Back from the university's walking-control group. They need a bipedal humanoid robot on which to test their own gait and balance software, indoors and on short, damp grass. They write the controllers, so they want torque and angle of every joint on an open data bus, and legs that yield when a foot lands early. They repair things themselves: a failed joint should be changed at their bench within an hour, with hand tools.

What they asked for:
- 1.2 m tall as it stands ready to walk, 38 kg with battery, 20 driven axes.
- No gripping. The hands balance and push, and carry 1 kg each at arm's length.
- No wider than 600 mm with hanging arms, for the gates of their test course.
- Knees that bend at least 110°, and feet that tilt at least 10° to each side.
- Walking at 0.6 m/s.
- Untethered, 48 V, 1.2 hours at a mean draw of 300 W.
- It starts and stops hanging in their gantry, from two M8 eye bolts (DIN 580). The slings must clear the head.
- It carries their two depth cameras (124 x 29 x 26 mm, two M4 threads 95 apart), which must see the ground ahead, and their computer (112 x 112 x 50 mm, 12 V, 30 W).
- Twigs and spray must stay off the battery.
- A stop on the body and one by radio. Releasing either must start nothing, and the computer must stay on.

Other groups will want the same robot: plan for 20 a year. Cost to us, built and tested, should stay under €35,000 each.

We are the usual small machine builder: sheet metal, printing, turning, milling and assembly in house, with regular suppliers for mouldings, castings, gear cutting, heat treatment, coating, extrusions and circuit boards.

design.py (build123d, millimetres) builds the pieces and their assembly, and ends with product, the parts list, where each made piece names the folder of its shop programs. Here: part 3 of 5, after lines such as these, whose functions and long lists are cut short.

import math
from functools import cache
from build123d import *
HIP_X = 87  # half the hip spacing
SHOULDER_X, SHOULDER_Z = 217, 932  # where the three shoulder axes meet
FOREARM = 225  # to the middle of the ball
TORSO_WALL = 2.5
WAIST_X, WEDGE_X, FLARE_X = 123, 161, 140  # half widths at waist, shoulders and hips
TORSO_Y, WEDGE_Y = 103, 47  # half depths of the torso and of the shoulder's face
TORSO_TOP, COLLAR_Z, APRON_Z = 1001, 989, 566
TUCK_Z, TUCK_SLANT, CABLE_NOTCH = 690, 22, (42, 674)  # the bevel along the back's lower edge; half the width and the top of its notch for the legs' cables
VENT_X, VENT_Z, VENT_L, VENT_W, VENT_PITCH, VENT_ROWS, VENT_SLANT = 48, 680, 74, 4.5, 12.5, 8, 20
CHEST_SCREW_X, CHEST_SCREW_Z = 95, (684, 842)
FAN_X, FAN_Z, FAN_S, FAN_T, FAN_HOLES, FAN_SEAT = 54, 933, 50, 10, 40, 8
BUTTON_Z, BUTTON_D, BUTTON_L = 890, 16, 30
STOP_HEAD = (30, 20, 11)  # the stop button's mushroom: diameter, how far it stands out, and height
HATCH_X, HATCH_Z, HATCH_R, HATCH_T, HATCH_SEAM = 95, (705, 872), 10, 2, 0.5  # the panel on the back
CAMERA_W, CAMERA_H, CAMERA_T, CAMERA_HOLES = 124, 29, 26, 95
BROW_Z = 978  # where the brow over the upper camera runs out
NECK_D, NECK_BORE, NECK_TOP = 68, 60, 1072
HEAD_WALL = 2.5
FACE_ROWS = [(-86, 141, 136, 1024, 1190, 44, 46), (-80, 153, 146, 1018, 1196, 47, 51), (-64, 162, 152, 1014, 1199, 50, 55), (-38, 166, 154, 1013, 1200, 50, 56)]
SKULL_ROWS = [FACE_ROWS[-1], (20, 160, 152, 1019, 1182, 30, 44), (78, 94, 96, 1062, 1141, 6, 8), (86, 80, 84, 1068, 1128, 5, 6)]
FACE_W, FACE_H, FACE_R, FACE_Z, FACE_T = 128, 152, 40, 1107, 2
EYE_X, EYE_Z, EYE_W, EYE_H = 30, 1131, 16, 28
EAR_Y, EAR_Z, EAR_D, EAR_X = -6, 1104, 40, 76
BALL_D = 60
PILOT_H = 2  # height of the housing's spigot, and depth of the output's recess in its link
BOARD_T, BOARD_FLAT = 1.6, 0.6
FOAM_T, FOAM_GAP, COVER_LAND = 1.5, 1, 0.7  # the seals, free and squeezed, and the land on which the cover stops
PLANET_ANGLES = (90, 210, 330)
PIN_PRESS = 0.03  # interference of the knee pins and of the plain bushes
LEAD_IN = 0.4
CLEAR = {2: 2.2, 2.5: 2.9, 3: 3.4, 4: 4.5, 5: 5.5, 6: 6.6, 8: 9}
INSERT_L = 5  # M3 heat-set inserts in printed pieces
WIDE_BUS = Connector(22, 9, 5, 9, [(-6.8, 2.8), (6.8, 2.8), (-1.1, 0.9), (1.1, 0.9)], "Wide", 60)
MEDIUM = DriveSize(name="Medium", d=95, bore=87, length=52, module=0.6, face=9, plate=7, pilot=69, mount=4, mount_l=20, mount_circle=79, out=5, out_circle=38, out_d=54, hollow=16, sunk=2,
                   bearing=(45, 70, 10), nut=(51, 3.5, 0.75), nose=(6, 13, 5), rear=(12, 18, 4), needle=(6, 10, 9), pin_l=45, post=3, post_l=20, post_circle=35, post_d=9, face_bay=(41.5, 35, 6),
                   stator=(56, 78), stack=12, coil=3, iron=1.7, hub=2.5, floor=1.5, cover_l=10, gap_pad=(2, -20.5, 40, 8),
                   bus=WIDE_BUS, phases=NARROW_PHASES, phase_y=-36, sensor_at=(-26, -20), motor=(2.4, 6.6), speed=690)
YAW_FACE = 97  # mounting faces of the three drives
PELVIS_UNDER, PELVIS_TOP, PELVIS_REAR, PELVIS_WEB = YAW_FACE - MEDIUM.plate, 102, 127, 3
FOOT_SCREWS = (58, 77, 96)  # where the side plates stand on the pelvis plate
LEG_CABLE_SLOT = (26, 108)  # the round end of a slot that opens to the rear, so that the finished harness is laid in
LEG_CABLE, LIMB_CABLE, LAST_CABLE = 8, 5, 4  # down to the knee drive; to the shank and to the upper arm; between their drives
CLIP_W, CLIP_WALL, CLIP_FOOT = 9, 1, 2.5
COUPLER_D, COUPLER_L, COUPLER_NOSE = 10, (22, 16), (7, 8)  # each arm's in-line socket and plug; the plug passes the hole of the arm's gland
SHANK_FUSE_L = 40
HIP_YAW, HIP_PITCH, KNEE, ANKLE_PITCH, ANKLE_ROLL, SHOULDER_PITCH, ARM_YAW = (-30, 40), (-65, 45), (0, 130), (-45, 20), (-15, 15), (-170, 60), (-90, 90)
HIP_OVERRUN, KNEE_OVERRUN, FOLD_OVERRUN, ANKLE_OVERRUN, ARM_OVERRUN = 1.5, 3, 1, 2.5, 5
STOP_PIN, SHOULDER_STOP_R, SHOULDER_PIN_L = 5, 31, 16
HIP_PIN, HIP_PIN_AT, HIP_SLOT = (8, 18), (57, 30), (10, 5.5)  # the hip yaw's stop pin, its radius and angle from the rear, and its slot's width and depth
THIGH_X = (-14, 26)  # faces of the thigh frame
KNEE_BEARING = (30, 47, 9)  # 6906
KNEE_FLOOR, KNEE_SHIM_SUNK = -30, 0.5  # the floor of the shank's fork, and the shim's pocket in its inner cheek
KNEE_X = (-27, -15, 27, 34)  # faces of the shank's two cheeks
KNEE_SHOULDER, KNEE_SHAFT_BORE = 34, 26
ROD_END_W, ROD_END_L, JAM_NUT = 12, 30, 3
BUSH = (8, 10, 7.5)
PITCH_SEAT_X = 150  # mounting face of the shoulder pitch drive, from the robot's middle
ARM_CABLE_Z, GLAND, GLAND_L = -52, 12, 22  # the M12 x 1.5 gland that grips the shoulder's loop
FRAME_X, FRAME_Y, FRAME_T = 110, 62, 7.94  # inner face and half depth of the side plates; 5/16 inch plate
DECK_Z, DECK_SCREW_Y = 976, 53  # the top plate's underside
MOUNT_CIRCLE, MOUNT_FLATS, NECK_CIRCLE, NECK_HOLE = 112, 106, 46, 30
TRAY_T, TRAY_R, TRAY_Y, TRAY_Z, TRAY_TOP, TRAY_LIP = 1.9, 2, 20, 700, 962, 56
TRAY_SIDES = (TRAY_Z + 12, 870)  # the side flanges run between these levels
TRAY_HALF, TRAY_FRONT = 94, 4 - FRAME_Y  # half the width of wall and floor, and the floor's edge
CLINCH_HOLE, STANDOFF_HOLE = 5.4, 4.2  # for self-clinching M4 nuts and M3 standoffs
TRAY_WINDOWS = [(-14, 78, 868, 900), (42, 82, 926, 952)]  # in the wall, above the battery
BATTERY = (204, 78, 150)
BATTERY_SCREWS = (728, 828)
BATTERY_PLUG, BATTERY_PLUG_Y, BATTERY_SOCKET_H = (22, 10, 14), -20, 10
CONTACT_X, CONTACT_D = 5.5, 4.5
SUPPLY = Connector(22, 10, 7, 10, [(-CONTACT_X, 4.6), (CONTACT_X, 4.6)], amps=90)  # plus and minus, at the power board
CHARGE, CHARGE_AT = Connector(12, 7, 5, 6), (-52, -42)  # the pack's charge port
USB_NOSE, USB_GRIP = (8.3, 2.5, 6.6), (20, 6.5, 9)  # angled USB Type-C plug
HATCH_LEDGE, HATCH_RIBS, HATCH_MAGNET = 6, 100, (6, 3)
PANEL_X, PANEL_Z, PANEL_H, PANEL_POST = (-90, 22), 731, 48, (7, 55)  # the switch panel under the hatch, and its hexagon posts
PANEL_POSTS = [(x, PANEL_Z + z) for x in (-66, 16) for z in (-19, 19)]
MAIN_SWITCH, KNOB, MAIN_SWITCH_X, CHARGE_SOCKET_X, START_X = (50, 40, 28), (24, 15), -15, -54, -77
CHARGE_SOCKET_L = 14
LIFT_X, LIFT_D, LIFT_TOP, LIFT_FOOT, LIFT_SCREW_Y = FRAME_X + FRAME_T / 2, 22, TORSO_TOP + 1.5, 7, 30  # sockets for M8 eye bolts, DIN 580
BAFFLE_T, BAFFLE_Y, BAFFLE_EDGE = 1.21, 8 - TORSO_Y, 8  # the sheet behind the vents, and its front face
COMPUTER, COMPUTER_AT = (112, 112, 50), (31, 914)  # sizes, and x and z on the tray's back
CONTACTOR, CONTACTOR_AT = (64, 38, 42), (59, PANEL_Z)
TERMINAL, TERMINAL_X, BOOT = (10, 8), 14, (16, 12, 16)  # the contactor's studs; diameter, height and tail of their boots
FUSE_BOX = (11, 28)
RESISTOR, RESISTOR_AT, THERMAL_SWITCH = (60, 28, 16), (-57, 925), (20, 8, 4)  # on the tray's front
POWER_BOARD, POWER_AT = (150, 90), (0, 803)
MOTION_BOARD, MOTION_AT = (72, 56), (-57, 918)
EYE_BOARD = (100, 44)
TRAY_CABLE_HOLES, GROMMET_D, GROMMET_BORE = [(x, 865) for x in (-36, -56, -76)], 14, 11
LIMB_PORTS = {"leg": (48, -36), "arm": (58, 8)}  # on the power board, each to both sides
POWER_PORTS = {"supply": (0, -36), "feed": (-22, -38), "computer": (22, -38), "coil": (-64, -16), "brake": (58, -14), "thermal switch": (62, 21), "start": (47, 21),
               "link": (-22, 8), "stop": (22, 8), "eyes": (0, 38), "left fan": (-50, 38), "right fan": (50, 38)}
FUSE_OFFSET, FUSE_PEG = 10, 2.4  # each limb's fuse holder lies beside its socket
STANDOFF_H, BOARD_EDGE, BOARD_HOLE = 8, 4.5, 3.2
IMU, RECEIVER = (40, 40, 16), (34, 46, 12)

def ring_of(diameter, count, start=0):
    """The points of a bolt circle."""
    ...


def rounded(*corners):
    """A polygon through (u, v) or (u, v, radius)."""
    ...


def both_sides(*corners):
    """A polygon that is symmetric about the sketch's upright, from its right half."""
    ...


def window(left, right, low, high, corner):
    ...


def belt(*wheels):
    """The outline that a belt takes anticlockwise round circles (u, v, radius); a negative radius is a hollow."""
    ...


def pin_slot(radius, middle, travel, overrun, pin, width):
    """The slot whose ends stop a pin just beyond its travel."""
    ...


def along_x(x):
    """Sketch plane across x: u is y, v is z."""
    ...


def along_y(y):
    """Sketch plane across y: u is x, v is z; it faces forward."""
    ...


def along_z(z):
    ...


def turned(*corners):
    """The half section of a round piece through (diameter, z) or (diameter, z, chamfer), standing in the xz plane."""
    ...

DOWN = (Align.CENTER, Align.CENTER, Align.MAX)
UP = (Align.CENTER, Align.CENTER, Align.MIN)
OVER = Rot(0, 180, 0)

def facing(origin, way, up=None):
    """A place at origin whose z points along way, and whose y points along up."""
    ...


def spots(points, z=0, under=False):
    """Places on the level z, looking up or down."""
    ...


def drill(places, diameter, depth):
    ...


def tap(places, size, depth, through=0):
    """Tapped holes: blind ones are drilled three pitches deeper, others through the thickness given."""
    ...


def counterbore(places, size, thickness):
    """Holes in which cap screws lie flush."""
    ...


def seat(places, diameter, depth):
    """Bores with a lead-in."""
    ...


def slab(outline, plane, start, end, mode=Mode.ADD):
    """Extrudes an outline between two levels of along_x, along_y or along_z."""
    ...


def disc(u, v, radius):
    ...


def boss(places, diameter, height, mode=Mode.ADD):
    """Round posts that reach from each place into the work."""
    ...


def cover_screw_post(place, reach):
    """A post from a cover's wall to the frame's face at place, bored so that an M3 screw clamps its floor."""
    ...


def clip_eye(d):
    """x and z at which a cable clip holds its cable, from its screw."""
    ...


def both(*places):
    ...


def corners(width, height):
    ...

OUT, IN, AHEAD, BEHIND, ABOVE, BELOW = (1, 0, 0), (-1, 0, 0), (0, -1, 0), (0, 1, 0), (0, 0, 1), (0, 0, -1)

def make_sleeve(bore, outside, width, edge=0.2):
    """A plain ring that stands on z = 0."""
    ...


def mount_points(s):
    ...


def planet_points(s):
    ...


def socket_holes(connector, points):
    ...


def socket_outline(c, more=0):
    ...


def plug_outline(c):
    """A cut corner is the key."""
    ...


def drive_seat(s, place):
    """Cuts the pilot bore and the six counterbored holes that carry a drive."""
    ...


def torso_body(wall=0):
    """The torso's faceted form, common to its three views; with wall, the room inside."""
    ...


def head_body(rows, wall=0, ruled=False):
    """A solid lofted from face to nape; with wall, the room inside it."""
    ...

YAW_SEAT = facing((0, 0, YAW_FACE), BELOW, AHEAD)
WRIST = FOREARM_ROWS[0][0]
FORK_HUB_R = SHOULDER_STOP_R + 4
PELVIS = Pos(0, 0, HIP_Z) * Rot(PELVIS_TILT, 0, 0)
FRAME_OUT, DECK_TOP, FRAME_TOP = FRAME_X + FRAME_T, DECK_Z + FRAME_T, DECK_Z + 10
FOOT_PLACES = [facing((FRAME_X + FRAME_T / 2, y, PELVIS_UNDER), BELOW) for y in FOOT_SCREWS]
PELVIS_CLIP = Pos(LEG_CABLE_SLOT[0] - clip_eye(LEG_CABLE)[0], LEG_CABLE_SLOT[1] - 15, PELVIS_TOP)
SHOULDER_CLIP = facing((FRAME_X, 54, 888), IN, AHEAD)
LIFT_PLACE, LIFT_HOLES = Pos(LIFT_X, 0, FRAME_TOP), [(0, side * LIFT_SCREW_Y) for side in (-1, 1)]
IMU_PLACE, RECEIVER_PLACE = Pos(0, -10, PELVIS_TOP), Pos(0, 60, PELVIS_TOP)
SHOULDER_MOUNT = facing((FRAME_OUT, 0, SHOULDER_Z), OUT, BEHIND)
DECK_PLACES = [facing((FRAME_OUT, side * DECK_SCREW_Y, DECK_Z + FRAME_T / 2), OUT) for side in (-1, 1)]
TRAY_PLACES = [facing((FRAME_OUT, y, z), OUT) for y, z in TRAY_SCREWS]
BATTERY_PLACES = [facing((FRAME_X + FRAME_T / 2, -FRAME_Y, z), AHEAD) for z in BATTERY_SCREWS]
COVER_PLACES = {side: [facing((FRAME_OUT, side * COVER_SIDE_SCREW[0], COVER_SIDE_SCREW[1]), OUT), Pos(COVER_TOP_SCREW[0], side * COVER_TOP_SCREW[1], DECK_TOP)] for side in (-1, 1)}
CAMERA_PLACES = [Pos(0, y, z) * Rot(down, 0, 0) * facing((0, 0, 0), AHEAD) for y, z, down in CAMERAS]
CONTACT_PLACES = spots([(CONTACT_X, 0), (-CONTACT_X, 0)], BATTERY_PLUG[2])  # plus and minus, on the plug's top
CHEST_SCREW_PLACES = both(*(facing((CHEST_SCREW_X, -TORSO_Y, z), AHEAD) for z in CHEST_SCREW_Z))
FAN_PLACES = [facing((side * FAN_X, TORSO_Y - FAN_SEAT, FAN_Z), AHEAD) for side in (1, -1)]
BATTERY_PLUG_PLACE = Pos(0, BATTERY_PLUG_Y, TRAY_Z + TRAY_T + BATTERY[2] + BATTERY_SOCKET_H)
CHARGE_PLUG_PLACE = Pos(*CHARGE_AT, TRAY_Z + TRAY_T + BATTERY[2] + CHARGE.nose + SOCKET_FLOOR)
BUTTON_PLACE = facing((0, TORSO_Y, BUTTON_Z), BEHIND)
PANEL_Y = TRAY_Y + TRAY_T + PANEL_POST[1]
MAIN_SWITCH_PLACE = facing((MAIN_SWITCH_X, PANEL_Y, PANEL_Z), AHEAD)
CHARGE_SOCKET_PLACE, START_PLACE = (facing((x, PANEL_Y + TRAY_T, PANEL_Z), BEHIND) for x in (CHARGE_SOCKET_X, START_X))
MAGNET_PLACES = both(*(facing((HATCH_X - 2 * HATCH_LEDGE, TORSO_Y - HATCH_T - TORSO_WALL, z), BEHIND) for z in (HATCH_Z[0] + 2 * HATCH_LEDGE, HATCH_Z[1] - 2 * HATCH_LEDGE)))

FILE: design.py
NECK_PLACES = [Pos(0, 0, NECK_TOP - 16) * Rot(0, 0, turn) * facing((0, -NECK_D / 2, 0), AHEAD) for turn in (-25, 25)]
EAR_PLACE = facing((EAR_X, EAR_Y, EAR_Z), OUT)
FACE_Y = FACE_ROWS[0][0]
EYE_BOARD_PLACE = facing((0, FACE_Y + 12, EYE_Z), AHEAD)


def on_tray(at, height=0):
    """A place on the back of the tray's wall; x runs to the robot's right."""
    return facing((at[0], TRAY_Y + TRAY_T + height, at[1]), BEHIND)


def board_holes(size):
    return corners(size[0] - 2 * BOARD_EDGE, size[1] - 2 * BOARD_EDGE)


def unit_holes(size):
    """The two tapped holes under a bought unit."""
    return [(side * (size[0] / 2 - 8), 0) for side in (-1, 1)]


def lug_holes(size):
    return [(side * (size[0] / 2 + 4), 0) for side in (-1, 1)]


POWER_PLACE, MOTION_PLACE = on_tray(POWER_AT, STANDOFF_H - TRAY_T), on_tray(MOTION_AT, STANDOFF_H - TRAY_T) * Rot(0, 0, 90)
LIMB_SOCKET_PLACES = both(*(POWER_PLACE * Pos(-x, y, BOARD_T) for x, y in LIMB_PORTS.values()))
STANDOFF_PLACES = [place * spot for size, place in ((POWER_BOARD, POWER_PLACE), (MOTION_BOARD, MOTION_PLACE)) for spot in spots(board_holes(size), -STANDOFF_H)]
POST_SCREW_PLACES = [*(on_tray(at, -TRAY_T) * OVER for at in PANEL_POSTS), *(on_tray(at, PANEL_POST[1] + TRAY_T) for at in PANEL_POSTS)]
SUPPLY_PLACE = POWER_PLACE * Pos(*POWER_PORTS["supply"], BOARD_T)
RESISTOR_PLACE = on_tray(RESISTOR_AT, -TRAY_T) * OVER
TERMINAL_PLACES = [on_tray(CONTACTOR_AT) * Pos(side * TERMINAL_X, 0, CONTACTOR[2] - TERMINAL[1]) * Rot(0, 0, turn) for side, turn in ((1, -90), (-1, 0))]  # to the battery, and to the drives
TRAY_GROMMET_PLACES = [on_tray(at) for at in TRAY_CABLE_HOLES]
UNITS = [(on_tray(COMPUTER_AT), COMPUTER), (on_tray(CONTACTOR_AT), CONTACTOR), (RESISTOR_PLACE, RESISTOR), (MAIN_SWITCH_PLACE, MAIN_SWITCH)]
UNIT_SCREW_PLACES = [place * spot for place, size in UNITS for spot in spots(unit_holes(size), -TRAY_T, under=True)]
SENSOR_SCREW_PLACES = [place * spot for place, size in ((IMU_PLACE, IMU), (RECEIVER_PLACE, RECEIVER)) for spot in spots(lug_holes(size))]


def hip_stop_slot(side):
    return Pos(side * HIP_X, 0) * pin_slot(HIP_PIN_AT[0], 90 + side * (HIP_PIN_AT[1] + sum(HIP_YAW) / 2), HIP_YAW, HIP_OVERRUN, HIP_PIN[0], HIP_SLOT[0])


def make_pelvis_plate():
    """Drawn level; it slopes with the hips and closes the torso below."""
    ring = MEDIUM.d / 2 + 2.5
    with BuildPart() as plate:
        wheels = [(HIP_X, 0, ring), (139, 56, -20), (112, 108, 8), (102, PELVIS_REAR - 8, 8)]
        slab(belt(*wheels, *[(-x, y, r) for x, y, r in reversed(wheels)]), along_z, PELVIS_UNDER, PELVIS_TOP)
        for side in (1, -1):
            slab(disc(side * HIP_X, 0, MEDIUM.d / 2 + 0.5), along_z, YAW_FACE, PELVIS_TOP, Mode.SUBTRACT)
            slab(window(side * 36, side * 105, 65, PELVIS_REAR - 6, 8), along_z, PELVIS_UNDER + PELVIS_WEB, PELVIS_TOP, Mode.SUBTRACT)
            drive_seat(MEDIUM, Pos(side * HIP_X, 0, 0) * YAW_SEAT)
            slab(hip_stop_slot(side), along_z, PELVIS_UNDER, PELVIS_UNDER + HIP_SLOT[1], Mode.SUBTRACT)
            slab(belt(*((side * LEG_CABLE_SLOT[0], y, LEG_CABLE / 2 + 1.5) for y in (LEG_CABLE_SLOT[1], PELVIS_REAR + 8))), along_z, PELVIS_UNDER, PELVIS_TOP, Mode.SUBTRACT)
        slab(window(-16, 16, 100, PELVIS_REAR - 6, 8), along_z, PELVIS_UNDER + PELVIS_WEB, PELVIS_TOP, Mode.SUBTRACT)
        for front, rear in ((-32, 22), (34, 90)):
            slab(both_sides((16, front, 8), (16, rear, 8)), along_z, PELVIS_UNDER, PELVIS_TOP - PELVIS_WEB, Mode.SUBTRACT)
        counterbore(both(*FOOT_PLACES), 5, PELVIS_TOP - PELVIS_UNDER)
        tap([*SENSOR_SCREW_PLACES, *both(PELVIS_CLIP)], 3, 7)
    return plate.part


def on_pelvis(y):
    """y and z of a point on the pelvis plate's top."""
    point = (PELVIS * Pos(0, y, PELVIS_TOP)).position
    return point.Y, point.Z


def side_plate_outline():
    top, (toe, heel) = FRAME_TOP, (on_pelvis(FOOT_SCREWS[0] - 8), on_pelvis(FOOT_SCREWS[-1] + 8))
    with BuildSketch(mode=Mode.PRIVATE) as outline:
        add(rounded(toe, heel, (FRAME_Y, heel[1] + 20, 20), (FRAME_Y, top, 4), (-FRAME_Y, top, 4), (-FRAME_Y, TRAY_Z + 6, 8), (toe[0] - 20, toe[1] + 55, 25)))
        with Locations((0, SHOULDER_Z)):
            Circle(MEDIUM.d / 2 + 1, mode=Mode.SUBTRACT)
        add(rounded((-46, 790, 10), (33, 790, 10), (33, 868, 10), (-46, 868, 10)), mode=Mode.SUBTRACT)
        add(rounded((-46, 720, 10), (33, 702, 10), (33, 778, 10), (-37, 778, 10)), mode=Mode.SUBTRACT)
    return outline.face()


# Places, thread and its depth; a depth of 0 is a plain hole. The side plate is drawn about its middle plane, so that it serves both sides.
SIDE_PLATE_HOLES = [([Pos(-FRAME_X - FRAME_T / 2, 0, 0) * place for place in places], size, depth) for places, size, depth in [
    ([SHOULDER_MOUNT * spot for spot in spots(ring_of(MOUNT_CIRCLE, 4, 45))], 5, FRAME_T),
    ([*(COVER_PLACES[side][0] for side in (-1, 1)), SHOULDER_CLIP * Pos(0, 0, -FRAME_T) * OVER], 3, FRAME_T),
    (DECK_PLACES, 5, 0),
    (TRAY_PLACES, 4, 0),
    (BATTERY_PLACES, 4, 9),
    ([LIFT_PLACE * spot for spot in spots(LIFT_HOLES)], 5, 10),
    ([PELVIS * place * Pos(0, 0, PELVIS_UNDER - PELVIS_TOP) for place in FOOT_PLACES], 5, 11),
]]
TOP_PLATE_HOLES = [
    (spots(ring_of(NECK_CIRCLE, 4, 45), DECK_TOP), 4, FRAME_T),
    (both(COVER_PLACES[1][1], COVER_PLACES[-1][1]), 3, FRAME_T),
    (both(*(place * Pos(0, 0, -FRAME_T) for place in DECK_PLACES)), 5, 10),
]


def plate_holes(holes):
    for places, size, depth in holes:
        if depth:
            tap(places, size, depth, FRAME_T if depth == FRAME_T else 0)
        else:
            drill(places, CLEAR[size], FRAME_T)


def make_side_plate():
    with BuildPart() as plate:
        slab(side_plate_outline(), along_x, -FRAME_T / 2, FRAME_T / 2)
        plate_holes(SIDE_PLATE_HOLES)
    return plate.part


def make_top_plate():
    with BuildPart() as plate:
        slab(both_sides((FRAME_X, -FRAME_Y + 2), (FRAME_X, -40), (94, -40, 8), (94, 40, 8), (FRAME_X, 40), (FRAME_X, FRAME_Y - 2)), along_z, DECK_Z, DECK_TOP)
        for side in (1, -1):
            slab(window(side * 36, side * 82, -50, 50, 10), along_z, DECK_Z, DECK_TOP, Mode.SUBTRACT)
            slab(window(-27, 27, side * 35, side * 50, 6), along_z, DECK_Z, DECK_TOP, Mode.SUBTRACT)
        drill([Pos(0, 0, DECK_TOP)], NECK_HOLE, FRAME_T)
        plate_holes(TOP_PLATE_HOLES)
    return plate.part


def make_lifting_socket():
    """A saddle on the side plate's top edge, outside the head; its seat stands just proud of the shoulder. The robot hangs on these to start and to stop."""
    hub, top = (0, 0, LIFT_D / 2), LIFT_TOP - FRAME_TOP
    with BuildPart() as socket:
        slab(belt(hub, (*LIFT_HOLES[1], 6), hub, (*LIFT_HOLES[0], 6)), along_z, 0, LIFT_FOOT)
        boss([Pos(0, 0, top)], LIFT_D, top)
        tap([Pos(0, 0, top)], 8, top, top)
        drill(spots(LIFT_HOLES, LIFT_FOOT), CLEAR[5], LIFT_FOOT)
    return socket.part

def shoulder_mount_section():
    face = PITCH_SEAT_X - FRAME_OUT
    return turned((MEDIUM.d + 1, 0, 0.5), (MOUNT_CIRCLE + 10, 0, 0.3), (MOUNT_CIRCLE + 10, 5, 0.3), (MEDIUM.d + 6, 5), (MEDIUM.d + 6, face + MEDIUM.plate, 1),
                  (MEDIUM.out_d + 2, face + MEDIUM.plate), (MEDIUM.out_d + 2, face + PILOT_H + 0.5), (MEDIUM.pilot, face + PILOT_H + 0.5), (MEDIUM.pilot, face, LEAD_IN), (MEDIUM.d + 1, face))


def stop_slot():
    """The fork's stop pin runs in it."""
    return pin_slot(SHOULDER_STOP_R, 90, SHOULDER_PITCH, ARM_OVERRUN, STOP_PIN, STOP_PIN + 1.6)


def make_shoulder_mount():
    """A cup that holds the shoulder pitch drive out in the torso's wedge."""
    face = PITCH_SEAT_X - FRAME_OUT
    with BuildPart() as mount:
        revolve(shoulder_mount_section(), Axis.Z)
        slab(both_sides((MOUNT_FLATS / 2, -MOUNT_FLATS / 2), (MOUNT_FLATS / 2, MOUNT_FLATS / 2)), along_z, 0, face + MEDIUM.plate, Mode.INTERSECT)
        slab(stop_slot(), along_z, face + MEDIUM.plate, face, Mode.SUBTRACT)
        counterbore(spots(mount_points(MEDIUM), face + MEDIUM.plate), MEDIUM.mount, MEDIUM.plate)
        drill(spots(ring_of(MOUNT_CIRCLE, 4, 45), 5), CLEAR[5], 5)
    return mount.part


def make_tray():
    """One sheet: a wall for the electronics, a floor for the battery, and a flange to each side plate."""
    outer, back = TRAY_R + TRAY_T, TRAY_Y + TRAY_T
    with BuildPart() as tray:
        slab(rounded((TRAY_FRONT, TRAY_Z), (back, TRAY_Z, outer), (back, TRAY_TOP), (TRAY_Y, TRAY_TOP), (TRAY_Y, TRAY_Z + TRAY_T, TRAY_R), (TRAY_FRONT, TRAY_Z + TRAY_T)), along_x, -TRAY_HALF, TRAY_HALF)
        slab(both_sides((FRAME_X, TRAY_Y, outer), (FRAME_X, TRAY_LIP), (FRAME_X - TRAY_T, TRAY_LIP), (FRAME_X - TRAY_T, back, TRAY_R)), along_z, *TRAY_SIDES)
        for side in (1, -1):
            slab(window(side * 10, side * 76, TRAY_FRONT + 14, TRAY_Y - 16, 10), along_z, TRAY_Z, TRAY_Z + TRAY_T, Mode.SUBTRACT)
        for edges in TRAY_WINDOWS:
            slab(window(*edges, 8), along_y, TRAY_Y, back, Mode.SUBTRACT)
        drill([place * OVER for place in STANDOFF_PLACES], STANDOFF_HOLE, TRAY_T)
        drill(UNIT_SCREW_PLACES[:6] + POST_SCREW_PLACES[:4], CLEAR[4], TRAY_T)
        drill(TRAY_GROMMET_PLACES, GROMMET_D, TRAY_T)
        drill(both(*(place * Pos(0, 0, -FRAME_T) for place in TRAY_PLACES)), CLINCH_HOLE, TRAY_T)
    return tray.part


def make_switch_panel():
    """It stands on the tray, so that no battery lead goes to a cover."""
    with BuildPart() as panel:
        slab(window(*PANEL_X, PANEL_Z - PANEL_H / 2, PANEL_Z + PANEL_H / 2, 4), along_y, PANEL_Y, PANEL_Y + TRAY_T)
        drill([MAIN_SWITCH_PLACE], KNOB[0] + 1, TRAY_T)
        drill([CHARGE_SOCKET_PLACE, START_PLACE], BUTTON_D + 0.2, TRAY_T)
        drill(UNIT_SCREW_PLACES[6:] + POST_SCREW_PLACES[4:], CLEAR[4], TRAY_T)
    return panel.part


def torso_cover(side):
    """The front (-1) or rear (1) half of the torso's skin, open below."""
    with BuildPart(mode=Mode.PRIVATE) as cover:
        add(torso_body())
        add(torso_body(TORSO_WALL), mode=Mode.SUBTRACT)
        slab(both_sides((200, 500), (200, 1100)), along_y, side * 0.2, side * 150, Mode.INTERSECT)
        edge = [(PELVIS * Pos(0, y, PELVIS_UNDER)).position for y in (-52, 200)]
        slab(rounded((-98, 500), (200, 500), (edge[1].Y, edge[1].Z), (edge[0].Y, edge[0].Z), (-98, APRON_Z + 6)), along_x, -200, 200, Mode.SUBTRACT)
        drill([Pos(0, 0, TORSO_TOP)], NECK_D + 1, 20)
        drill(both(Pos(LIFT_X, 0, TORSO_TOP)), LIFT_D + 0.6, 2 * TORSO_WALL)
        drill(both(facing((WEDGE_X + 1, 0, SHOULDER_Z), OUT)), 2 * FORK_HUB_R + 3, 6)
        drill(both(facing((156, 0, 846), (1, 0, -1))), 12, 30)  # the arms' cables
        for wall, top in ((place, place.z_axis.direction.Z > 0.5) for place in both(*COVER_PLACES[side])):
            cover_screw_post(wall, TORSO_TOP - DECK_TOP - 1 if top else WAIST_X - FRAME_OUT - 1)
    return cover.part


def make_chest_cover():
    with BuildPart() as cover:
        add(torso_cover(-1))
        with BuildSketch(along_y(-TORSO_Y - 1)):
            for side in (1, -1):
                with Locations(*[(side * VENT_X, VENT_Z + k * VENT_PITCH) for k in range(VENT_ROWS)]):
                    SlotOverall(VENT_L, VENT_W, rotation=side * VENT_SLANT)
        extrude(amount=-TORSO_WALL - 2, mode=Mode.SUBTRACT)
        boss([place * Pos(0, 0, -1) for place in CHEST_SCREW_PLACES], 10, TORSO_Y + BAFFLE_Y - 1)
        drill(CHEST_SCREW_PLACES, CLEAR[4], TORSO_Y + BAFFLE_Y)
        lip, root = (tuple((CAMERA_PLACES[0] * Pos(0, CAMERA_H / 2 + 2, z)).position)[1:] for z in (0, -CAMERA_T - 3))
        slab(rounded(lip, root, (1 - TORSO_Y, root[1]), (1 - TORSO_Y, BROW_Z)), along_x, 8 - CAMERA_W / 2, CAMERA_W / 2 - 8)
        for place in CAMERA_PLACES:  # a cradle for each camera
            cradle = Solid.extrude(place * Pos(0, 0, -CAMERA_T - 3) * camera_outline(2.8), place.z_axis.direction * (CAMERA_T + 3))
            add(cradle & torso_body(1))
            add(cradle.split(Plane(place * Rot(-90, 0, 0))))  # its upper half runs on as a hood
            extrude(place * Pos(0, 0, -CAMERA_T) * camera_outline(0.3), amount=CAMERA_T + 20, dir=place.z_axis.direction, mode=Mode.SUBTRACT)
            drill([place * spot for spot in spots(camera_points(), -CAMERA_T)], CLEAR[4], 4)
            extrude(place * Pos(0, 0, -CAMERA_T) * usb_outline(2), amount=4, dir=-place.z_axis.direction, mode=Mode.SUBTRACT)
    return cover.part


def make_baffle():
    """It keeps twigs and spray that come through the vents off the battery; the air goes round its edges."""
    half, (low, high) = CHEST_SCREW_X + BAFFLE_EDGE, CHEST_SCREW_Z
    with BuildPart() as baffle:
        slab(both_sides((half, low - BAFFLE_EDGE, BAFFLE_EDGE), *((x, high + BAFFLE_EDGE, BAFFLE_EDGE) for x in (half, half - 20)), (half - 30, high - 40, 12)), along_y, BAFFLE_Y, BAFFLE_Y + BAFFLE_T)
        drill(CHEST_SCREW_PLACES, CLINCH_HOLE, TORSO_Y + BAFFLE_Y + BAFFLE_T)
    return baffle.part


def hatch_outline(more=0):
    return both_sides((HATCH_X + more, HATCH_Z[0] - more, HATCH_R + more), (HATCH_X + more, HATCH_Z[1] + more, HATCH_R + more))


def magnet_seats(places, diameter):
    boss(places, diameter, HATCH_MAGNET[1] + 1.5)
    drill(places, HATCH_MAGNET[0] + 0.2, HATCH_MAGNET[1])


def make_hatch():
    """It comes off by hand, at the notch. Under it lie the switch panel, the fuses, the plugs of fans and stop button, and the computer's ports"""
    with BuildPart() as hatch:
        slab(hatch_outline(), along_y, TORSO_Y - HATCH_T, TORSO_Y)
        slab(belt((-10, HATCH_Z[0], 3), (10, HATCH_Z[0], 3)), along_y, TORSO_Y - HATCH_T, TORSO_Y, Mode.SUBTRACT)
        magnet_seats([place * OVER for place in MAGNET_PLACES], 9)
        with BuildSketch(along_y(TORSO_Y - HATCH_T)):  # ribs
            with Locations((0, sum(HATCH_Z) / 2)):
                Rectangle(HATCH_T, HATCH_RIBS)
                with GridLocations(0, HATCH_RIBS, 1, 2):
                    Rectangle(2 * (HATCH_X - HATCH_LEDGE - 2), HATCH_T)
        extrude(amount=4)
    return hatch.part


def make_back_cover():
    rebate = TORSO_Y - HATCH_T
    with BuildPart() as cover:
        add(torso_cover(1))
        slab(hatch_outline(HATCH_SEAM + TORSO_WALL), along_y, rebate - TORSO_WALL, rebate)
        slab(hatch_outline(HATCH_SEAM), along_y, rebate, TORSO_Y, Mode.SUBTRACT)
        slab(hatch_outline(-HATCH_LEDGE), along_y, rebate - TORSO_WALL, TORSO_Y, Mode.SUBTRACT)
        magnet_seats(MAGNET_PLACES, 20)
        slab(both_sides((CABLE_NOTCH[0], APRON_Z), (*CABLE_NOTCH, 8)), along_y, 0, TORSO_Y, Mode.SUBTRACT)
        for place in FAN_PLACES:
            with BuildSketch(Plane(place)):  # a duct from the fan to the wall
                RectangleRounded(FAN_S + 3, FAN_S + 3, 5)
                Circle(FAN_S / 2 - 1, mode=Mode.SUBTRACT)
            extrude(amount=TORSO_WALL - FAN_SEAT - 1)
            drill([place * spot for spot in spots(corners(FAN_HOLES, FAN_HOLES))], 4, INSERT_L + 1)
            with BuildSketch(along_y(TORSO_Y)):  # the grille: a ring of slots round a plain middle
                with Locations((place.position.X, FAN_Z)), PolarLocations(20.5, 18):
                    SlotOverall(9, 4)
            extrude(amount=TORSO_WALL, mode=Mode.SUBTRACT)
        drill([BUTTON_PLACE], BUTTON_D + 0.2, TORSO_WALL)
    return cover.part


def neck_section():
    height = NECK_TOP - DECK_TOP
    return turned((NECK_HOLE, 0), (NECK_D, 0, 0.5), (NECK_D, height, 1), (NECK_BORE, height, 0.5), (NECK_BORE, 5), (NECK_HOLE, 5))


def make_neck():
    with BuildPart() as neck:
        revolve(neck_section(), Axis.Z)
        drill(spots(ring_of(NECK_CIRCLE, 4, 45), 5), CLEAR[4], 5)
        tap([Pos(0, 0, -DECK_TOP) * place for place in NECK_PLACES], 3, 6, 6)
    return neck.part


def make_skull():
    """The rear head shell, with the socket that sits on the neck."""
    room = [*SKULL_ROWS[:-1], (SKULL_ROWS[-1][0] - HEAD_WALL, 83, 86, 1067, 1131, 5, 6)]
    with BuildPart() as skull:
        add(head_body(SKULL_ROWS, ruled=True))
        add(head_body(room, HEAD_WALL + 0.4, ruled=True), mode=Mode.SUBTRACT)
        add(Solid.make_cylinder(NECK_D / 2 + 2.5, 70, Plane((0, 0, NECK_TOP - 67))) & head_body(SKULL_ROWS, 1, ruled=True))
        drill([Pos(0, 0, NECK_TOP)], NECK_D + 0.3, 80)
        drill([Pos(0, 0, NECK_TOP + 3)], NECK_BORE - 6, 3)
        drill([place * Pos(0, 0, 4) for place in NECK_PLACES], CLEAR[3], 6)
        for ear in both(EAR_PLACE):
            boss([ear * Pos(0, 0, 3)], EAR_D + 4, 3)
            drill([ear * Pos(0, 0, 10)], EAR_D, 7.5)
            drill([ear * Pos(0, 0, 3)], CLEAR[3], 3)
    return skull.part


def face_outline(more=0):
    return both_sides((FACE_W / 2 - 2 + more, FACE_Z - FACE_H / 2 - more, FACE_R + more), (FACE_W / 2 + more, FACE_Z + FACE_H / 2 + more, FACE_R + more))


def eye_outline(side, more=0):
    return Pos(side * EYE_X, EYE_Z) * both_sides((EYE_W / 2 + more, -EYE_H / 2 - more, 4 + more), (EYE_W / 2 + more, EYE_H / 2 + more, 4 + more))


def make_face_shell():
    """The front head shell: a rebate for the visor, posts for the eye board, and a tongue to each ear."""
    floor, seam = FACE_Y + FACE_T, FACE_ROWS[-1][0]
    with BuildPart() as shell:
        add(head_body(FACE_ROWS))
        add(head_body([(floor + HEAD_WALL, *FACE_ROWS[0][1:]), (FACE_Y + 10, *FACE_ROWS[1][1:]), *FACE_ROWS[2:]], HEAD_WALL), mode=Mode.SUBTRACT)
        slab(face_outline(0.3), along_y, FACE_Y, floor, Mode.SUBTRACT)
        posts = [EYE_BOARD_PLACE * spot for spot in spots(board_holes(EYE_BOARD), BOARD_T, under=True)]
        boss(posts, 8, 7)
        drill(posts, 4, INSERT_L + 1)
        for side in (1, -1):
            slab(eye_outline(side, -1.5), along_y, floor, floor + HEAD_WALL, Mode.SUBTRACT)
            slab(rounded((side * 78.5, seam - 16), (side * 78.5, seam - 1), (side * EAR_X, seam - 1), (side * EAR_X, EAR_Y + 7), (side * (EAR_X - 7), EAR_Y + 7), (side * (EAR_X - 7), seam - 6)), along_z, EAR_Z - 8, EAR_Z + 8)
        drill(both(EAR_PLACE), 4, 7)
    return shell.part


def make_visor():
    with BuildPart() as visor:
        slab(face_outline(), along_y, FACE_Y, FACE_Y + FACE_T)
        for side in (1, -1):
            slab(eye_outline(side, 0.15), along_y, FACE_Y, FACE_Y + FACE_T, Mode.SUBTRACT)
    return visor.part


def make_eye():
    """An opal diffuser that lies flush in the visor."""
    with BuildPart() as eye:
        slab(Pos(0, -EYE_Z) * eye_outline(0), along_z, 0, FACE_T)
    return eye.part


def plain_board(size):
    with BuildPart() as board:
        with BuildSketch():
            RectangleRounded(*size, 3)
        extrude(amount=BOARD_T)
        drill(spots(board_holes(size), BOARD_T), BOARD_HOLE, BOARD_T)
    return board.part


def make_power_board():
    leg_x, leg_y = LIMB_PORTS["leg"]
    with BuildPart() as board:
        add(plain_board(POWER_BOARD))
        socket_holes(WIDE_BUS, [(side * x, y) for x, y in LIMB_PORTS.values() for side in (1, -1)])
        socket_holes(SUPPLY, [POWER_PORTS["supply"]])
        drill(spots([(side * leg_x, leg_y + FUSE_OFFSET) for side in (1, -1)], BOARD_T), FUSE_PEG, BOARD_T)
    return board.part


def make_motion_board():
    return plain_board(MOTION_BOARD)


def make_eye_board():
    return plain_board(EYE_BOARD)


# ================================================================ bought units
def make_shoulder_screw(length, head=5.5):
    """Shoulder 8, thread M6, as ISO 7379 or with a lower head; its origin is under the shoulder."""
    d = BUSH[0] - 0.03
    with BuildPart() as screw:
        revolve(turned((0, -11), (6, -11, 0.6), (6, -2.6), (4.6, -2.6), (4.6, 0), (d, 0, 0.2), (d, length), (13, length), (13, length + head, 0.5), (0, length + head)), Axis.Z)
        with BuildSketch(along_z(length + head)):
            RegularPolygon(2, 6, major_radius=False)
        extrude(amount=-3.3, mode=Mode.SUBTRACT)
    return screw.part


def make_knee_shim():
    """Its thickness is chosen at assembly, so that the knee screw leaves the bearings free of play."""
    return make_sleeve(KNEE_BEARING[0] + 0.1, KNEE_SHOULDER - 0.1, THIGH_X[0] - KNEE_X[1] + KNEE_SHIM_SUNK, 0.1)


def make_flanged_bush(bore, outside, length, flange):
    """The flange stands on z = 0. It is rolled oversize, for a reamed hole of its nominal size, and its chamfer leads it in; inside a fork a screw draws it home."""
    with BuildPart() as bush:
        revolve(turned((bore, 1 - length), (outside + PIN_PRESS, 1 - length, 0.5), (outside + PIN_PRESS, 0), (flange, 0), (flange, 1), (bore, 1, 0.4)), Axis.Z)
    return bush.part


def make_cable_clip(d):
    """A P-clip; its screw stands at the origin, and the cable runs along y."""
    x, z = clip_eye(d)
    with BuildPart() as clip:
        slab(disc(x, z, z), along_y, -CLIP_W / 2, CLIP_W / 2)
        slab(rounded((-CLIP_W / 2, -CLIP_W / 2, 4), (x, -CLIP_W / 2), (x, CLIP_W / 2), (-CLIP_W / 2, CLIP_W / 2, 4)), along_z, 0, CLIP_FOOT)
        slab(disc(x, z, d / 2), along_y, -CLIP_W / 2, CLIP_W / 2, Mode.SUBTRACT)
        drill([Pos(0, 0, CLIP_FOOT)], CLEAR[3], CLIP_FOOT)
    return clip.part


def make_nut(size, across, height):
    with BuildPart() as nut:
        with BuildSketch():
            RegularPolygon(across / 2, 6, major_radius=False)
            Circle(size / 2, mode=Mode.SUBTRACT)
        extrude(amount=height)
    return nut.part


def make_insert():
    with BuildPart() as insert:
        boss([Pos()], 4, INSERT_L)
        drill([Pos()], 3, INSERT_L)
    return insert.part


def make_stud(size, length):
    with BuildPart() as stud:
        boss([Pos()], size, length)
        chamfer(stud.edges().filter_by(GeomType.CIRCLE), 0.6)
    return stud.part


def make_clinch_nut():
    with BuildPart() as nut:
        revolve(turned((4, -0.9), (CLINCH_HOLE, -0.9), (CLINCH_HOLE, 0), (7.9, 0), (7.9, 2), (4, 2)), Axis.Z)
    return nut.part


def make_standoff():
    with BuildPart() as standoff:
        revolve(turned((3, 0), (STANDOFF_HOLE, 0), (STANDOFF_HOLE, STANDOFF_H), (3, STANDOFF_H)), Axis.Z)
    return standoff.part


def make_grommet():
    with BuildPart() as grommet:
        revolve(turned((GROMMET_BORE, -4.5, 0.4), (GROMMET_D, -4.5, 0.5), (GROMMET_D, 0), (GROMMET_D + 3, 0), (GROMMET_D + 3, 1.5, 0.5), (GROMMET_BORE, 1.5, 0.8)), Axis.Z)
    return grommet.part


def make_gland():
    with BuildPart() as gland:
        revolve(turned((0, -8), (GLAND, -8), (GLAND, 5.5), (16.7, 5.5), (16.7, 16), (GLAND, GLAND_L), (0, GLAND_L)), Axis.Z)
        with BuildSketch():
            RegularPolygon(7.5, 6, major_radius=False)
        extrude(amount=3.5)
        drill([Pos(0, 0, GLAND_L)], LIMB_CABLE, GLAND_L + 8)
    return gland.part


def make_rod_end():
    """The ball's bore runs along x, the shank down."""
    with BuildPart() as body:
        slab(disc(0, 0, 10), along_x, -3, 3)
        boss([Pos(0, 0, -9)], 9.5, ROD_END_L - 9)
        with BuildSketch(along_z(-ROD_END_L)):
            RegularPolygon(5, 6, major_radius=False, rotation=30)
        extrude(amount=5)
        drill([Pos(0, 0, -ROD_END_L) * OVER], 6, 13)
        Sphere(7.03, mode=Mode.SUBTRACT)
    return body.part


def make_rod_end_ball():
    with BuildPart() as ball:
        Sphere(7)
        Box(15, 15, ROD_END_W - 1, mode=Mode.INTERSECT)
        Cylinder(4.2, ROD_END_W)
        Cylinder(3, ROD_END_W, mode=Mode.SUBTRACT)
    return ball.part


def make_ball_hand():
    """Solid rubber, with a flat round its M8 insert."""
    flat = FOREARM + WRIST
    with BuildPart() as ball:
        Sphere(BALL_D / 2)
        drill([Pos(0, 0, BALL_D)], 2 * BALL_D, BALL_D - flat)
        drill([Pos(0, 0, flat)], 8, 16)
    return ball.part


def camera_outline(more=0):
    return both_sides((CAMERA_W / 2 + more, -CAMERA_H / 2 - more, 8 + more), (CAMERA_W / 2 + more, CAMERA_H / 2 + more, 8 + more))


def camera_points():
    return [(side * CAMERA_HOLES / 2, 0) for side in (-1, 1)]


def make_camera():
    with BuildPart() as camera:
        slab(camera_outline(), along_z, -CAMERA_T, -1)
        drill(spots(camera_points(), -CAMERA_T, under=True), 4, 7)
        with BuildSketch(along_z(-CAMERA_T)):
            SlotOverall(*USB_NOSE[:2])
        extrude(amount=USB_NOSE[2], mode=Mode.SUBTRACT)
    return camera.part


def usb_outline(more=0):
    length, width, _ = USB_GRIP
    return Pos(length / 2 - width, 0) * both_sides((length / 2 + more, -width / 2 - more, 1 + more), (length / 2 + more, width / 2 + more, 1 + more))


def make_camera_plug():
    """Its cable leaves along x."""
    with BuildPart() as plug:
        slab(usb_outline(), along_z, -USB_GRIP[2], 0)
        with BuildSketch():
            SlotOverall(*USB_NOSE[:2])
        extrude(amount=USB_NOSE[2])
    return plug.part


def make_camera_window():
    with BuildPart() as window:
        slab(camera_outline(-0.8), along_z, -1, 0)
        drill(spots([(x, 0) for x in (-47, -12, 24, 47)]), 9, 0.4)
    return window.part


def make_fan_frame():
    with BuildPart() as frame:
        with BuildSketch():
            RectangleRounded(FAN_S, FAN_S, 4)
            Circle(FAN_S / 2 - 1.4, mode=Mode.SUBTRACT)
        extrude(amount=FAN_T)
        Cylinder(12.5, 2, align=UP)
        with PolarLocations(18, 3, 90):
            Box(13, 3.5, 2, align=UP)
        drill(spots(corners(FAN_HOLES, FAN_HOLES), FAN_T), 4.3, FAN_T)
    return frame.part


def make_fan_rotor():
    with BuildPart() as rotor:
        boss([Pos(0, 0, FAN_T - 0.5)], 25, FAN_T - 2.5)
        with PolarLocations(17, 7), Locations((0, 0, 6)):
            Box(11, 9, 0.8, rotation=(38, 0, 0))
    return rotor.part


def push_button(proud):
    with BuildPart() as button:
        revolve(turned((0, -BUTTON_L), (13, -BUTTON_L), (13, -18), (BUTTON_D, -18), (BUTTON_D, 0), (19, 0), (19, 2, 0.8), (13, 2), (13, proud, 1), (0, proud)), Axis.Z)
    return button.part


def make_stop_button():
    """Its mushroom head is made for the palm, and clears the hatch below."""
    diameter, proud, height = STOP_HEAD
    with BuildPart() as button:
        add(push_button(proud - height + 3))
        boss([Pos(0, 0, proud)], diameter, height)
        fillet(button.edges().group_by(Axis.Z)[-1], 4)
    return button.part


def make_start_button():
    return push_button(4)


def make_panel_post():
    across, length = PANEL_POST
    with BuildPart() as post:
        with BuildSketch():
            RegularPolygon(across / 2, 6, major_radius=False, rotation=30)
        extrude(amount=length)
        drill([Pos(0, 0, length), OVER], 4, 10)
    return post.part


def plain_unit(size):
    """A case that two screws hold from below."""
    with BuildPart() as unit:
        with BuildSketch():
            RectangleRounded(*size[:2], 3)
        extrude(amount=size[2])
        drill(spots(unit_holes(size), under=True), 4, 8)
    return unit.part


def make_main_switch():
    return plain_unit(MAIN_SWITCH)


def make_main_switch_knob():
    with BuildPart() as knob:
        boss([Pos()], KNOB[0], TRAY_T + 2)
        with BuildSketch():
            SlotOverall(KNOB[0] - 1, 7)
        extrude(amount=-KNOB[1])
    return knob.part


def make_brake_resistor():
    """The thermal switch on its outer face lies in series with the contactor's coil."""
    with BuildPart() as resistor:
        add(plain_unit(RESISTOR))
        with Locations((0, 0, RESISTOR[2])):
            Box(*THERMAL_SWITCH, align=UP)
    return resistor.part


def make_charge_socket():
    with BuildPart() as socket:
        revolve(turned((0, -CHARGE_SOCKET_L), (14, -CHARGE_SOCKET_L), (14, -8), (BUTTON_D, -8), (BUTTON_D, 0), (19, 0), (19, 2), (15, 2), (15, 7, 0.5), (0, 7)), Axis.Z)
        drill(spots([(-3, 0), (3, 0)], 7), 2.5, 8)
    return socket.part


def terminal_cover(fused):
    """It grips a contactor's stud, and covers it and the cable's lug."""
    d, height, tail = BOOT
    with BuildPart() as cover:
        slab(both_sides((d / 2, -d / 2, d / 2 - 1), (d / 2, d / 2), (5, tail)), along_z, 0, height)
        if fused:
            with Locations((d / 2, 0)):
                Box(*FUSE_BOX, height, align=(Align.MIN, Align.CENTER, Align.MIN))
        drill([Pos(0, 0, TERMINAL[1])], *TERMINAL)
    return cover.part


def make_terminal_boot():
    return terminal_cover(False)


def make_feed_fuse():
    return terminal_cover(True)


def make_arm_socket():
    with BuildPart() as socket:
        boss([Pos()], COUPLER_D, COUPLER_L[0])
        seat([Pos()], *COUPLER_NOSE)
    return socket.part


def make_shank_fuse():
    """It guards the thin leads to the ankles. It lies in the plus lead, and the other cores pass in its sleeve"""
    with BuildPart() as holder:
        revolve(turned((0, 0), (COUPLER_D, 0, 0.8), (COUPLER_D, 26), (COUPLER_D - 1, 26.5), (COUPLER_D, 27), (COUPLER_D, SHANK_FUSE_L, 2), (0, SHANK_FUSE_L)), Axis.Z)
    return holder.part


def make_arm_plug():
    nose, depth = COUPLER_NOSE
    with BuildPart() as plug:
        revolve(turned((0, -depth), (nose, -depth, LEAD_IN), (nose, 0), (COUPLER_D, 0), (COUPLER_D, COUPLER_L[1], 1.5), (0, COUPLER_L[1])), Axis.Z)
    return plug.part


def battery_plug_outline(more=0):
    """Two cut corners key it."""
    half, side = BATTERY_PLUG[0] / 2 + more, BATTERY_PLUG[1] / 2 + more
    return rounded((-half, -side), (half - 2.5, -side), (half, 2.5 - side), (half, side - 2.5), (half - 2.5, side), (-half, side))


def make_battery_plug():
    with BuildPart() as plug:
        slab(battery_plug_outline(-1), along_z, 0, 1 - BATTERY_SOCKET_H)
        slab(battery_plug_outline(), along_z, 0, BATTERY_PLUG[2])
        drill(CONTACT_PLACES, CONTACT_D, BATTERY_PLUG[2] + BATTERY_SOCKET_H)
    return plug.part


def make_battery_contact():
    with BuildPart() as contact:
        boss([Pos()], CONTACT_D, BATTERY_PLUG[2] + BATTERY_SOCKET_H - 1)
    return contact.part


def make_battery():
    """It stands on the tray; its two front straps are screwed to the side plates' front edges."""
    width, depth, height = BATTERY
    floor = TRAY_Z + TRAY_T
    with BuildPart() as battery:
        slab(both_sides((width / 2, floor, 5), (width / 2, floor + height, 5)), along_y, -FRAME_Y, depth - FRAME_Y)
        for z in BATTERY_SCREWS:
            slab(both_sides((FRAME_OUT + 1, z - 9, 4), (FRAME_OUT + 1, z + 9, 4)), along_y, -FRAME_Y - 3, -FRAME_Y)
        with Locations(BATTERY_PLUG_PLACE):  # socket
            Box(BATTERY_PLUG[0] + 6, BATTERY_PLUG[1] + 4, BATTERY_SOCKET_H, align=DOWN)
        extrude(BATTERY_PLUG_PLACE * battery_plug_outline(-1), amount=BATTERY_SOCKET_H - 1, dir=BELOW, mode=Mode.SUBTRACT)
        slab(Pos(*CHARGE_AT) * socket_outline(CHARGE), along_z, floor + height, CHARGE_PLUG_PLACE.position.Z)
        extrude(CHARGE_PLUG_PLACE * plug_outline(CHARGE), amount=CHARGE.nose, dir=BELOW, mode=Mode.SUBTRACT)
        drill([place * Pos(0, 0, 3) for place in both(*BATTERY_PLACES)], CLEAR[4], 3)
    return battery.part


def make_computer():
    width, height, depth = COMPUTER
    with BuildPart() as computer:
        with BuildSketch():
            RectangleRounded(width, height, 6)
        extrude(amount=depth)
        with Locations((0, 0, depth)), GridLocations(7, 1, 14, 1):  # fins
            Box(4.5, height, 14, align=DOWN, mode=Mode.SUBTRACT)
        drill(spots(unit_holes(COMPUTER), under=True), 4, 8)
    return computer.part


def make_contactor():
    width, height, depth = CONTACTOR
    with BuildPart() as contactor:
        with BuildSketch():
            RectangleRounded(width, height, 8)
        extrude(amount=depth - TERMINAL[1])
        boss(spots([(-TERMINAL_X, 0), (TERMINAL_X, 0)], depth), *TERMINAL)
        drill(spots(unit_holes(CONTACTOR), under=True), 4, 8)
    return contactor.part


def lugged_case(size):
    with BuildPart() as case:
        with BuildSketch():
            RectangleRounded(*size[:2], 3)
        extrude(amount=size[2])
        with BuildSketch():
            SlotOverall(size[0] + 16, 9)
        extrude(amount=2.5)
        drill(spots(lug_holes(size), 2.5), CLEAR[3], 2.5)
    return case.part


def make_inertial_sensor():
    return lugged_case(IMU)


def make_radio_receiver():
    return lugged_case(RECEIVER)

# ================================================================ a drive in its place
class Drive:
    """One drive: its housing is screwed to the body `on`, its output to the body `moves`."""

    def __init__(self, size, name, on, moves, seat_place, flange_place):
        self.size, self.name, self.on, self.moves = size, name, on, moves
        self.seat, self.flange = seat_place, flange_place
        self.number = sum(other.size is size for other in DRIVES)
        across = (seat_place.inverse() * flange_place).x_axis.direction
        turn = math.degrees(math.atan2(across.Y, across.X))
        self.axis = seat_place.z_axis.direction
        self.sun, self.planets = self.stage(flange_place, turn, size.plate_z + 0.5)
        self.rotor, self.first_planets = self.stage(self.sun, turn * size.step, size.first_z) if size.stages == 2 else (self.sun, [])
        self.holder = f"Magnet holder-{len(DRIVES) + 1}"
        self.halls = numbered("Hall sensor", 2, 2 * len(DRIVES))
        self.seal = f"{size.bus.name} socket seal-{1 + sum(other.size.bus is size.bus for other in DRIVES)}"
        DRIVES.append(self)

    def stage(self, carrier, turn, z):
        """The places of a stage's sun and planets, whose carrier is turned so far in the ring."""
        s = self.size
        spins = [180 + angle + (180 + angle * s.sun - turn * s.ring) / s.planet for angle in PLANET_ANGLES]
        return carrier * Rot(0, 0, turn * s.ring / s.sun), [carrier * spot * Rot(0, 0, spin) for spot, spin in zip(spots(planet_points(s), z), spins)]

    def one(self, piece):
        return f"{self.size.name} {piece}-{self.number + 1}"

    def each(self, piece, count):
        return [f"{self.size.name} {piece}-{self.number * count + k + 1}" for k in range(count)]

    def soft(self):
        """What lies between board and cover."""
        return [self.one("gasket"), self.seal, *([self.one("gap pad")] if self.size.gap_pad else [])]

    def fixed(self):
        pieces = ("housing", "ring dowel", "bearing shim", "ring gear", "stator", "winding", "winding pad", "lead liner", "output bearing outer ring", "cover", "driver board", "bus socket", "bus plug",
                  "phase socket", "phase plug", "sensor socket", "sensor plug", *(("end shield", "rear bearing outer ring") if self.first_planets else ()))
        return [*map(self.one, pieces), *self.soft(), *self.halls, *self.each("cover screw", 4), *self.each("mounting screw", 6)]

    def output(self):
        pieces = ("carrier", "carrier plate", "output bearing inner ring", "bearing nut", "encoder ring", "nose bearing outer ring", *(() if self.first_planets else ("rear bearing outer ring",)))
        return [*map(self.one, pieces), *self.each("planet pin", 3), *self.each("thrust plate", 2), *self.each("carrier screw", 3)]

    def bodies(self):
        one, each = self.one, self.each
        bodies = {"rotor": [*map(one, ("rotor hub", "rotor", "sun gear", "encoder magnet", "nose bearing inner ring", "rear bearing inner ring")), self.holder]}
        bodies |= {f"planet {k + 1}": list(pair) for k, pair in enumerate(zip(each("planet gear", 3), each("needle bearing", 3)))}
        if self.first_planets:
            bodies["first stage"] = [one("first carrier"), one("second sun"), one("sun bush"), *each("first pin", 3)]
            bodies |= {f"first planet {k + 1}": [planet] for k, planet in enumerate(each("first planet", 3))}
        return {f"{self.name} {what}": copies for what, copies in bodies.items()}

    def joints(self):
        hinge = lambda what, on, place: dict(name=f"{self.name} {what}", type="hinge", on=on, moves=f"{self.name} {what}", at=place.position, axis=self.axis)
        first = f"{self.name} first stage"
        return [*([hinge("first stage", self.moves, self.flange), hinge("rotor", first, self.flange)] if self.first_planets else [hinge("rotor", self.moves, self.flange)]),
                *(hinge(f"planet {k + 1}", self.moves, place) for k, place in enumerate(self.planets)),
                *(hinge(f"first planet {k + 1}", first, place) for k, place in enumerate(self.first_planets))]

    def couples(self, joint, sense):
        s, name = self.size, self.name

        def stage(planet, gears, turns, follower, sun):
            rolling = [dict(follows=f"{name} {planet} {k + 1}", drive=joint, ratio=-turns * s.ring / s.planet, between=[copy, self.one("ring gear")]) for k, copy in enumerate(gears)]
            return [*rolling, dict(follows=f"{name} {follower}", drive=f"{name} {planet} 1", ratio=-s.planet / s.sun, between=[self.one(sun), gears[0]])]

        if not self.first_planets:
            return stage("planet", self.each("planet gear", 3), sense, "rotor", "sun gear")
        return [*stage("planet", self.each("planet gear", 3), sense, "first stage", "second sun"), *stage("first planet", self.each("first planet", 3), sense * s.step, "rotor", "sun gear")]

    def joins(self):
        pairs = [("ring dowel", "housing", "press"), ("ring gear", "housing", "press"), ("stator", "ring gear", "glue"), ("lead liner", "housing", "glue"),
                 *(join for port in ("bus", "phase", "sensor") for join in ((f"{port} socket", "driver board", "solder"), (f"{port} plug", f"{port} socket", "press"))),
                 ("encoder ring", "bearing nut", "glue"), ("nose bearing outer ring", "carrier", "glue"),
                 ("rear bearing outer ring", "end shield" if self.first_planets else "carrier plate", "glue"), ("rotor", "rotor hub", "glue"), ("sun gear", "rotor hub", "glue"),
                 ("nose bearing inner ring", "sun gear", "press"), ("rear bearing inner ring", "rotor hub", "press")]
        pins = [[pin, self.one("carrier"), "press"] for pin in self.each("planet pin", 3)]
        if self.size.gap_pad:
            pairs += [("gap pad", "driver board", "glue")]
        if self.first_planets:
            pairs += [("end shield", "ring gear", "glue"), ("second sun", "first carrier", "glue"), ("sun bush", "second sun", "press")]
            pins += [[pin, self.one("first carrier"), "press"] for pin in self.each("first pin", 3)]
        return [*([self.one(a), self.one(b), how] for a, b, how in pairs), *pins, [self.holder, self.one("rotor hub"), "glue"], [self.one("encoder magnet"), self.holder, "glue"],
                *([sensor, self.one("ring gear"), "glue"] for sensor in self.halls),
                *([needles, planet, "press"] for needles, planet in zip(self.each("needle bearing", 3), self.each("planet gear", 3)))]

    def build(self):
        """The steps that build the drive on the bench. The gear room gets a third of its volume of lithium EP grease.
        The rotor's two bearings are first pressed on sun and hub, which stand on the anvil; their outer rings then slide into their seats, with retaining compound."""
        one, each, name, far = self.one, self.each, self.name, self.size.length + 15
        front, rear = (lambda *copies: put(copies, self.axis, far)), (lambda *copies: put(copies, -self.axis, far))
        rings = lambda bearing: (one(f"{bearing} bearing outer ring"), one(f"{bearing} bearing inner ring"))
        aside = [*(group(f"{name} planet set {k + 1}", put([planet]), front(needles)) for k, (planet, needles) in enumerate(zip(each("planet gear", 3), each("needle bearing", 3)))),
                 group(f"{name} ring", put([one("ring gear")]), front(*self.halls)), group(f"{name} bell", put([one("rotor hub")]), front(*rings("rear")), front(one("rotor"))),
                 group(f"{name} card", put([one("driver board")]), rear(one("bus socket"), one("phase socket"), one("sensor socket")))]
        planets = [rear(each("thrust plate", 2)[0]), *(rear(f"@{name} planet set {k + 1}") for k in range(3)), rear(each("thrust plate", 2)[1])]
        if self.first_planets:
            aside += [group(f"{name} spider", put([one("first carrier")]), front(*each("first pin", 3)), front(one("second sun")), front(one("sun bush"))),
                      group(f"{name} sun", put([one("sun gear")]), front(f"@{name} spider"), front(*rings("nose")))]  # the nose bearing passes between the planets
            gears = [*planets, rear(one("carrier plate")), rear(*each("carrier screw", 3)), rear(f"@{name} sun"), rear(*each("first planet", 3)), rear(one("end shield"))]
        else:
            aside += [group(f"{name} sun", put([one("sun gear")]), front(*rings("nose")))]
            gears = [rear(f"@{name} sun"), *planets, rear(one("carrier plate")), rear(*each("carrier screw", 3))]
        return [*aside,
                group(f"{name} drive", put([one("housing")]), front(one("ring dowel")), rear(one("bearing shim")), rear(*rings("output")), front(one("carrier")), rear(one("bearing nut")),
                      rear(one("encoder ring")), rear(f"@{name} ring"), front(*each("planet pin", 3)), *gears,
                      rear(one("winding pad")), rear(one("stator"), one("winding")), rear(one("lead liner")), rear(f"@{name} bell"), rear(self.holder), rear(one("encoder magnet")),
                      rear(f"@{name} card"), rear(one("phase plug"), one("sensor plug")), rear(*self.soft()), rear(one("cover")), rear(*each("cover screw", 4)))]


DRIVES = []


def put(copies, way=None, travel=40):
    return {"put": list(copies), **({"from": way, "travel": travel} if way else {})}


def group(name, *steps):
    return {"group": name, "steps": list(steps)}


def housed(size, piece, *places):
    """Copies of a piece that stand still with the housing, in every drive of a size."""
    return [drive.seat * place * piece for drive in DRIVES if drive.size is size for place in places or [Pos()]]


def carried(size, piece, *places):
    """Likewise, of a piece that turns with the output."""
    return [drive.flange * place * piece for drive in DRIVES if drive.size is size for place in places or [Pos()]]


def spun(size, piece, z=0):
    """Likewise, of a piece that turns with the rotor."""
    return [drive.rotor * Pos(0, 0, z) * piece for drive in DRIVES if drive.size is size]


def orbiting(size, piece, z=0):
    """Likewise, of a piece that turns with each planet."""
    return [place * Pos(0, 0, z) * piece for drive in DRIVES if drive.size is size for place in drive.planets]


def staged(piece, *places):
    """Likewise, of a piece that turns with a small drive's first carrier."""
    return [drive.sun * place * piece for drive in DRIVES if drive.first_planets for place in places or [Pos()]]


def socket_seals(bus):
    return [drive.seat * Pos(0, drive.size.socket_y, drive.size.floor_z + FOAM_GAP - FOAM_T) for drive in DRIVES if drive.size.bus is bus]


def made(name, material, finish, **more):
    return {name: {"folder": name.lower().replace(" ", "_"), "material": material, "finish": finish, **more}}


def bought(name, sold_as, material=None, finish=None, grams=None, **more):
    return {name: {"bought": sold_as, **({"material": material, "finish": finish, "grams": grams} if material else {}), **more}}


def bearing(name, sold_as, sizes, whole=None):
    """whole: its mass in grams, where that is known."""
    bore, outside, width = sizes
    grams = whole / 2 if whole else round(math.pi / 4 * (outside**2 - bore**2) * width * 0.0033, 1)
    return {**bought(f"{name} outer ring", sold_as, "bearing steel", "ground steel", grams), **bought(f"{name} inner ring", sold_as, "bearing steel", "ground steel", grams)}
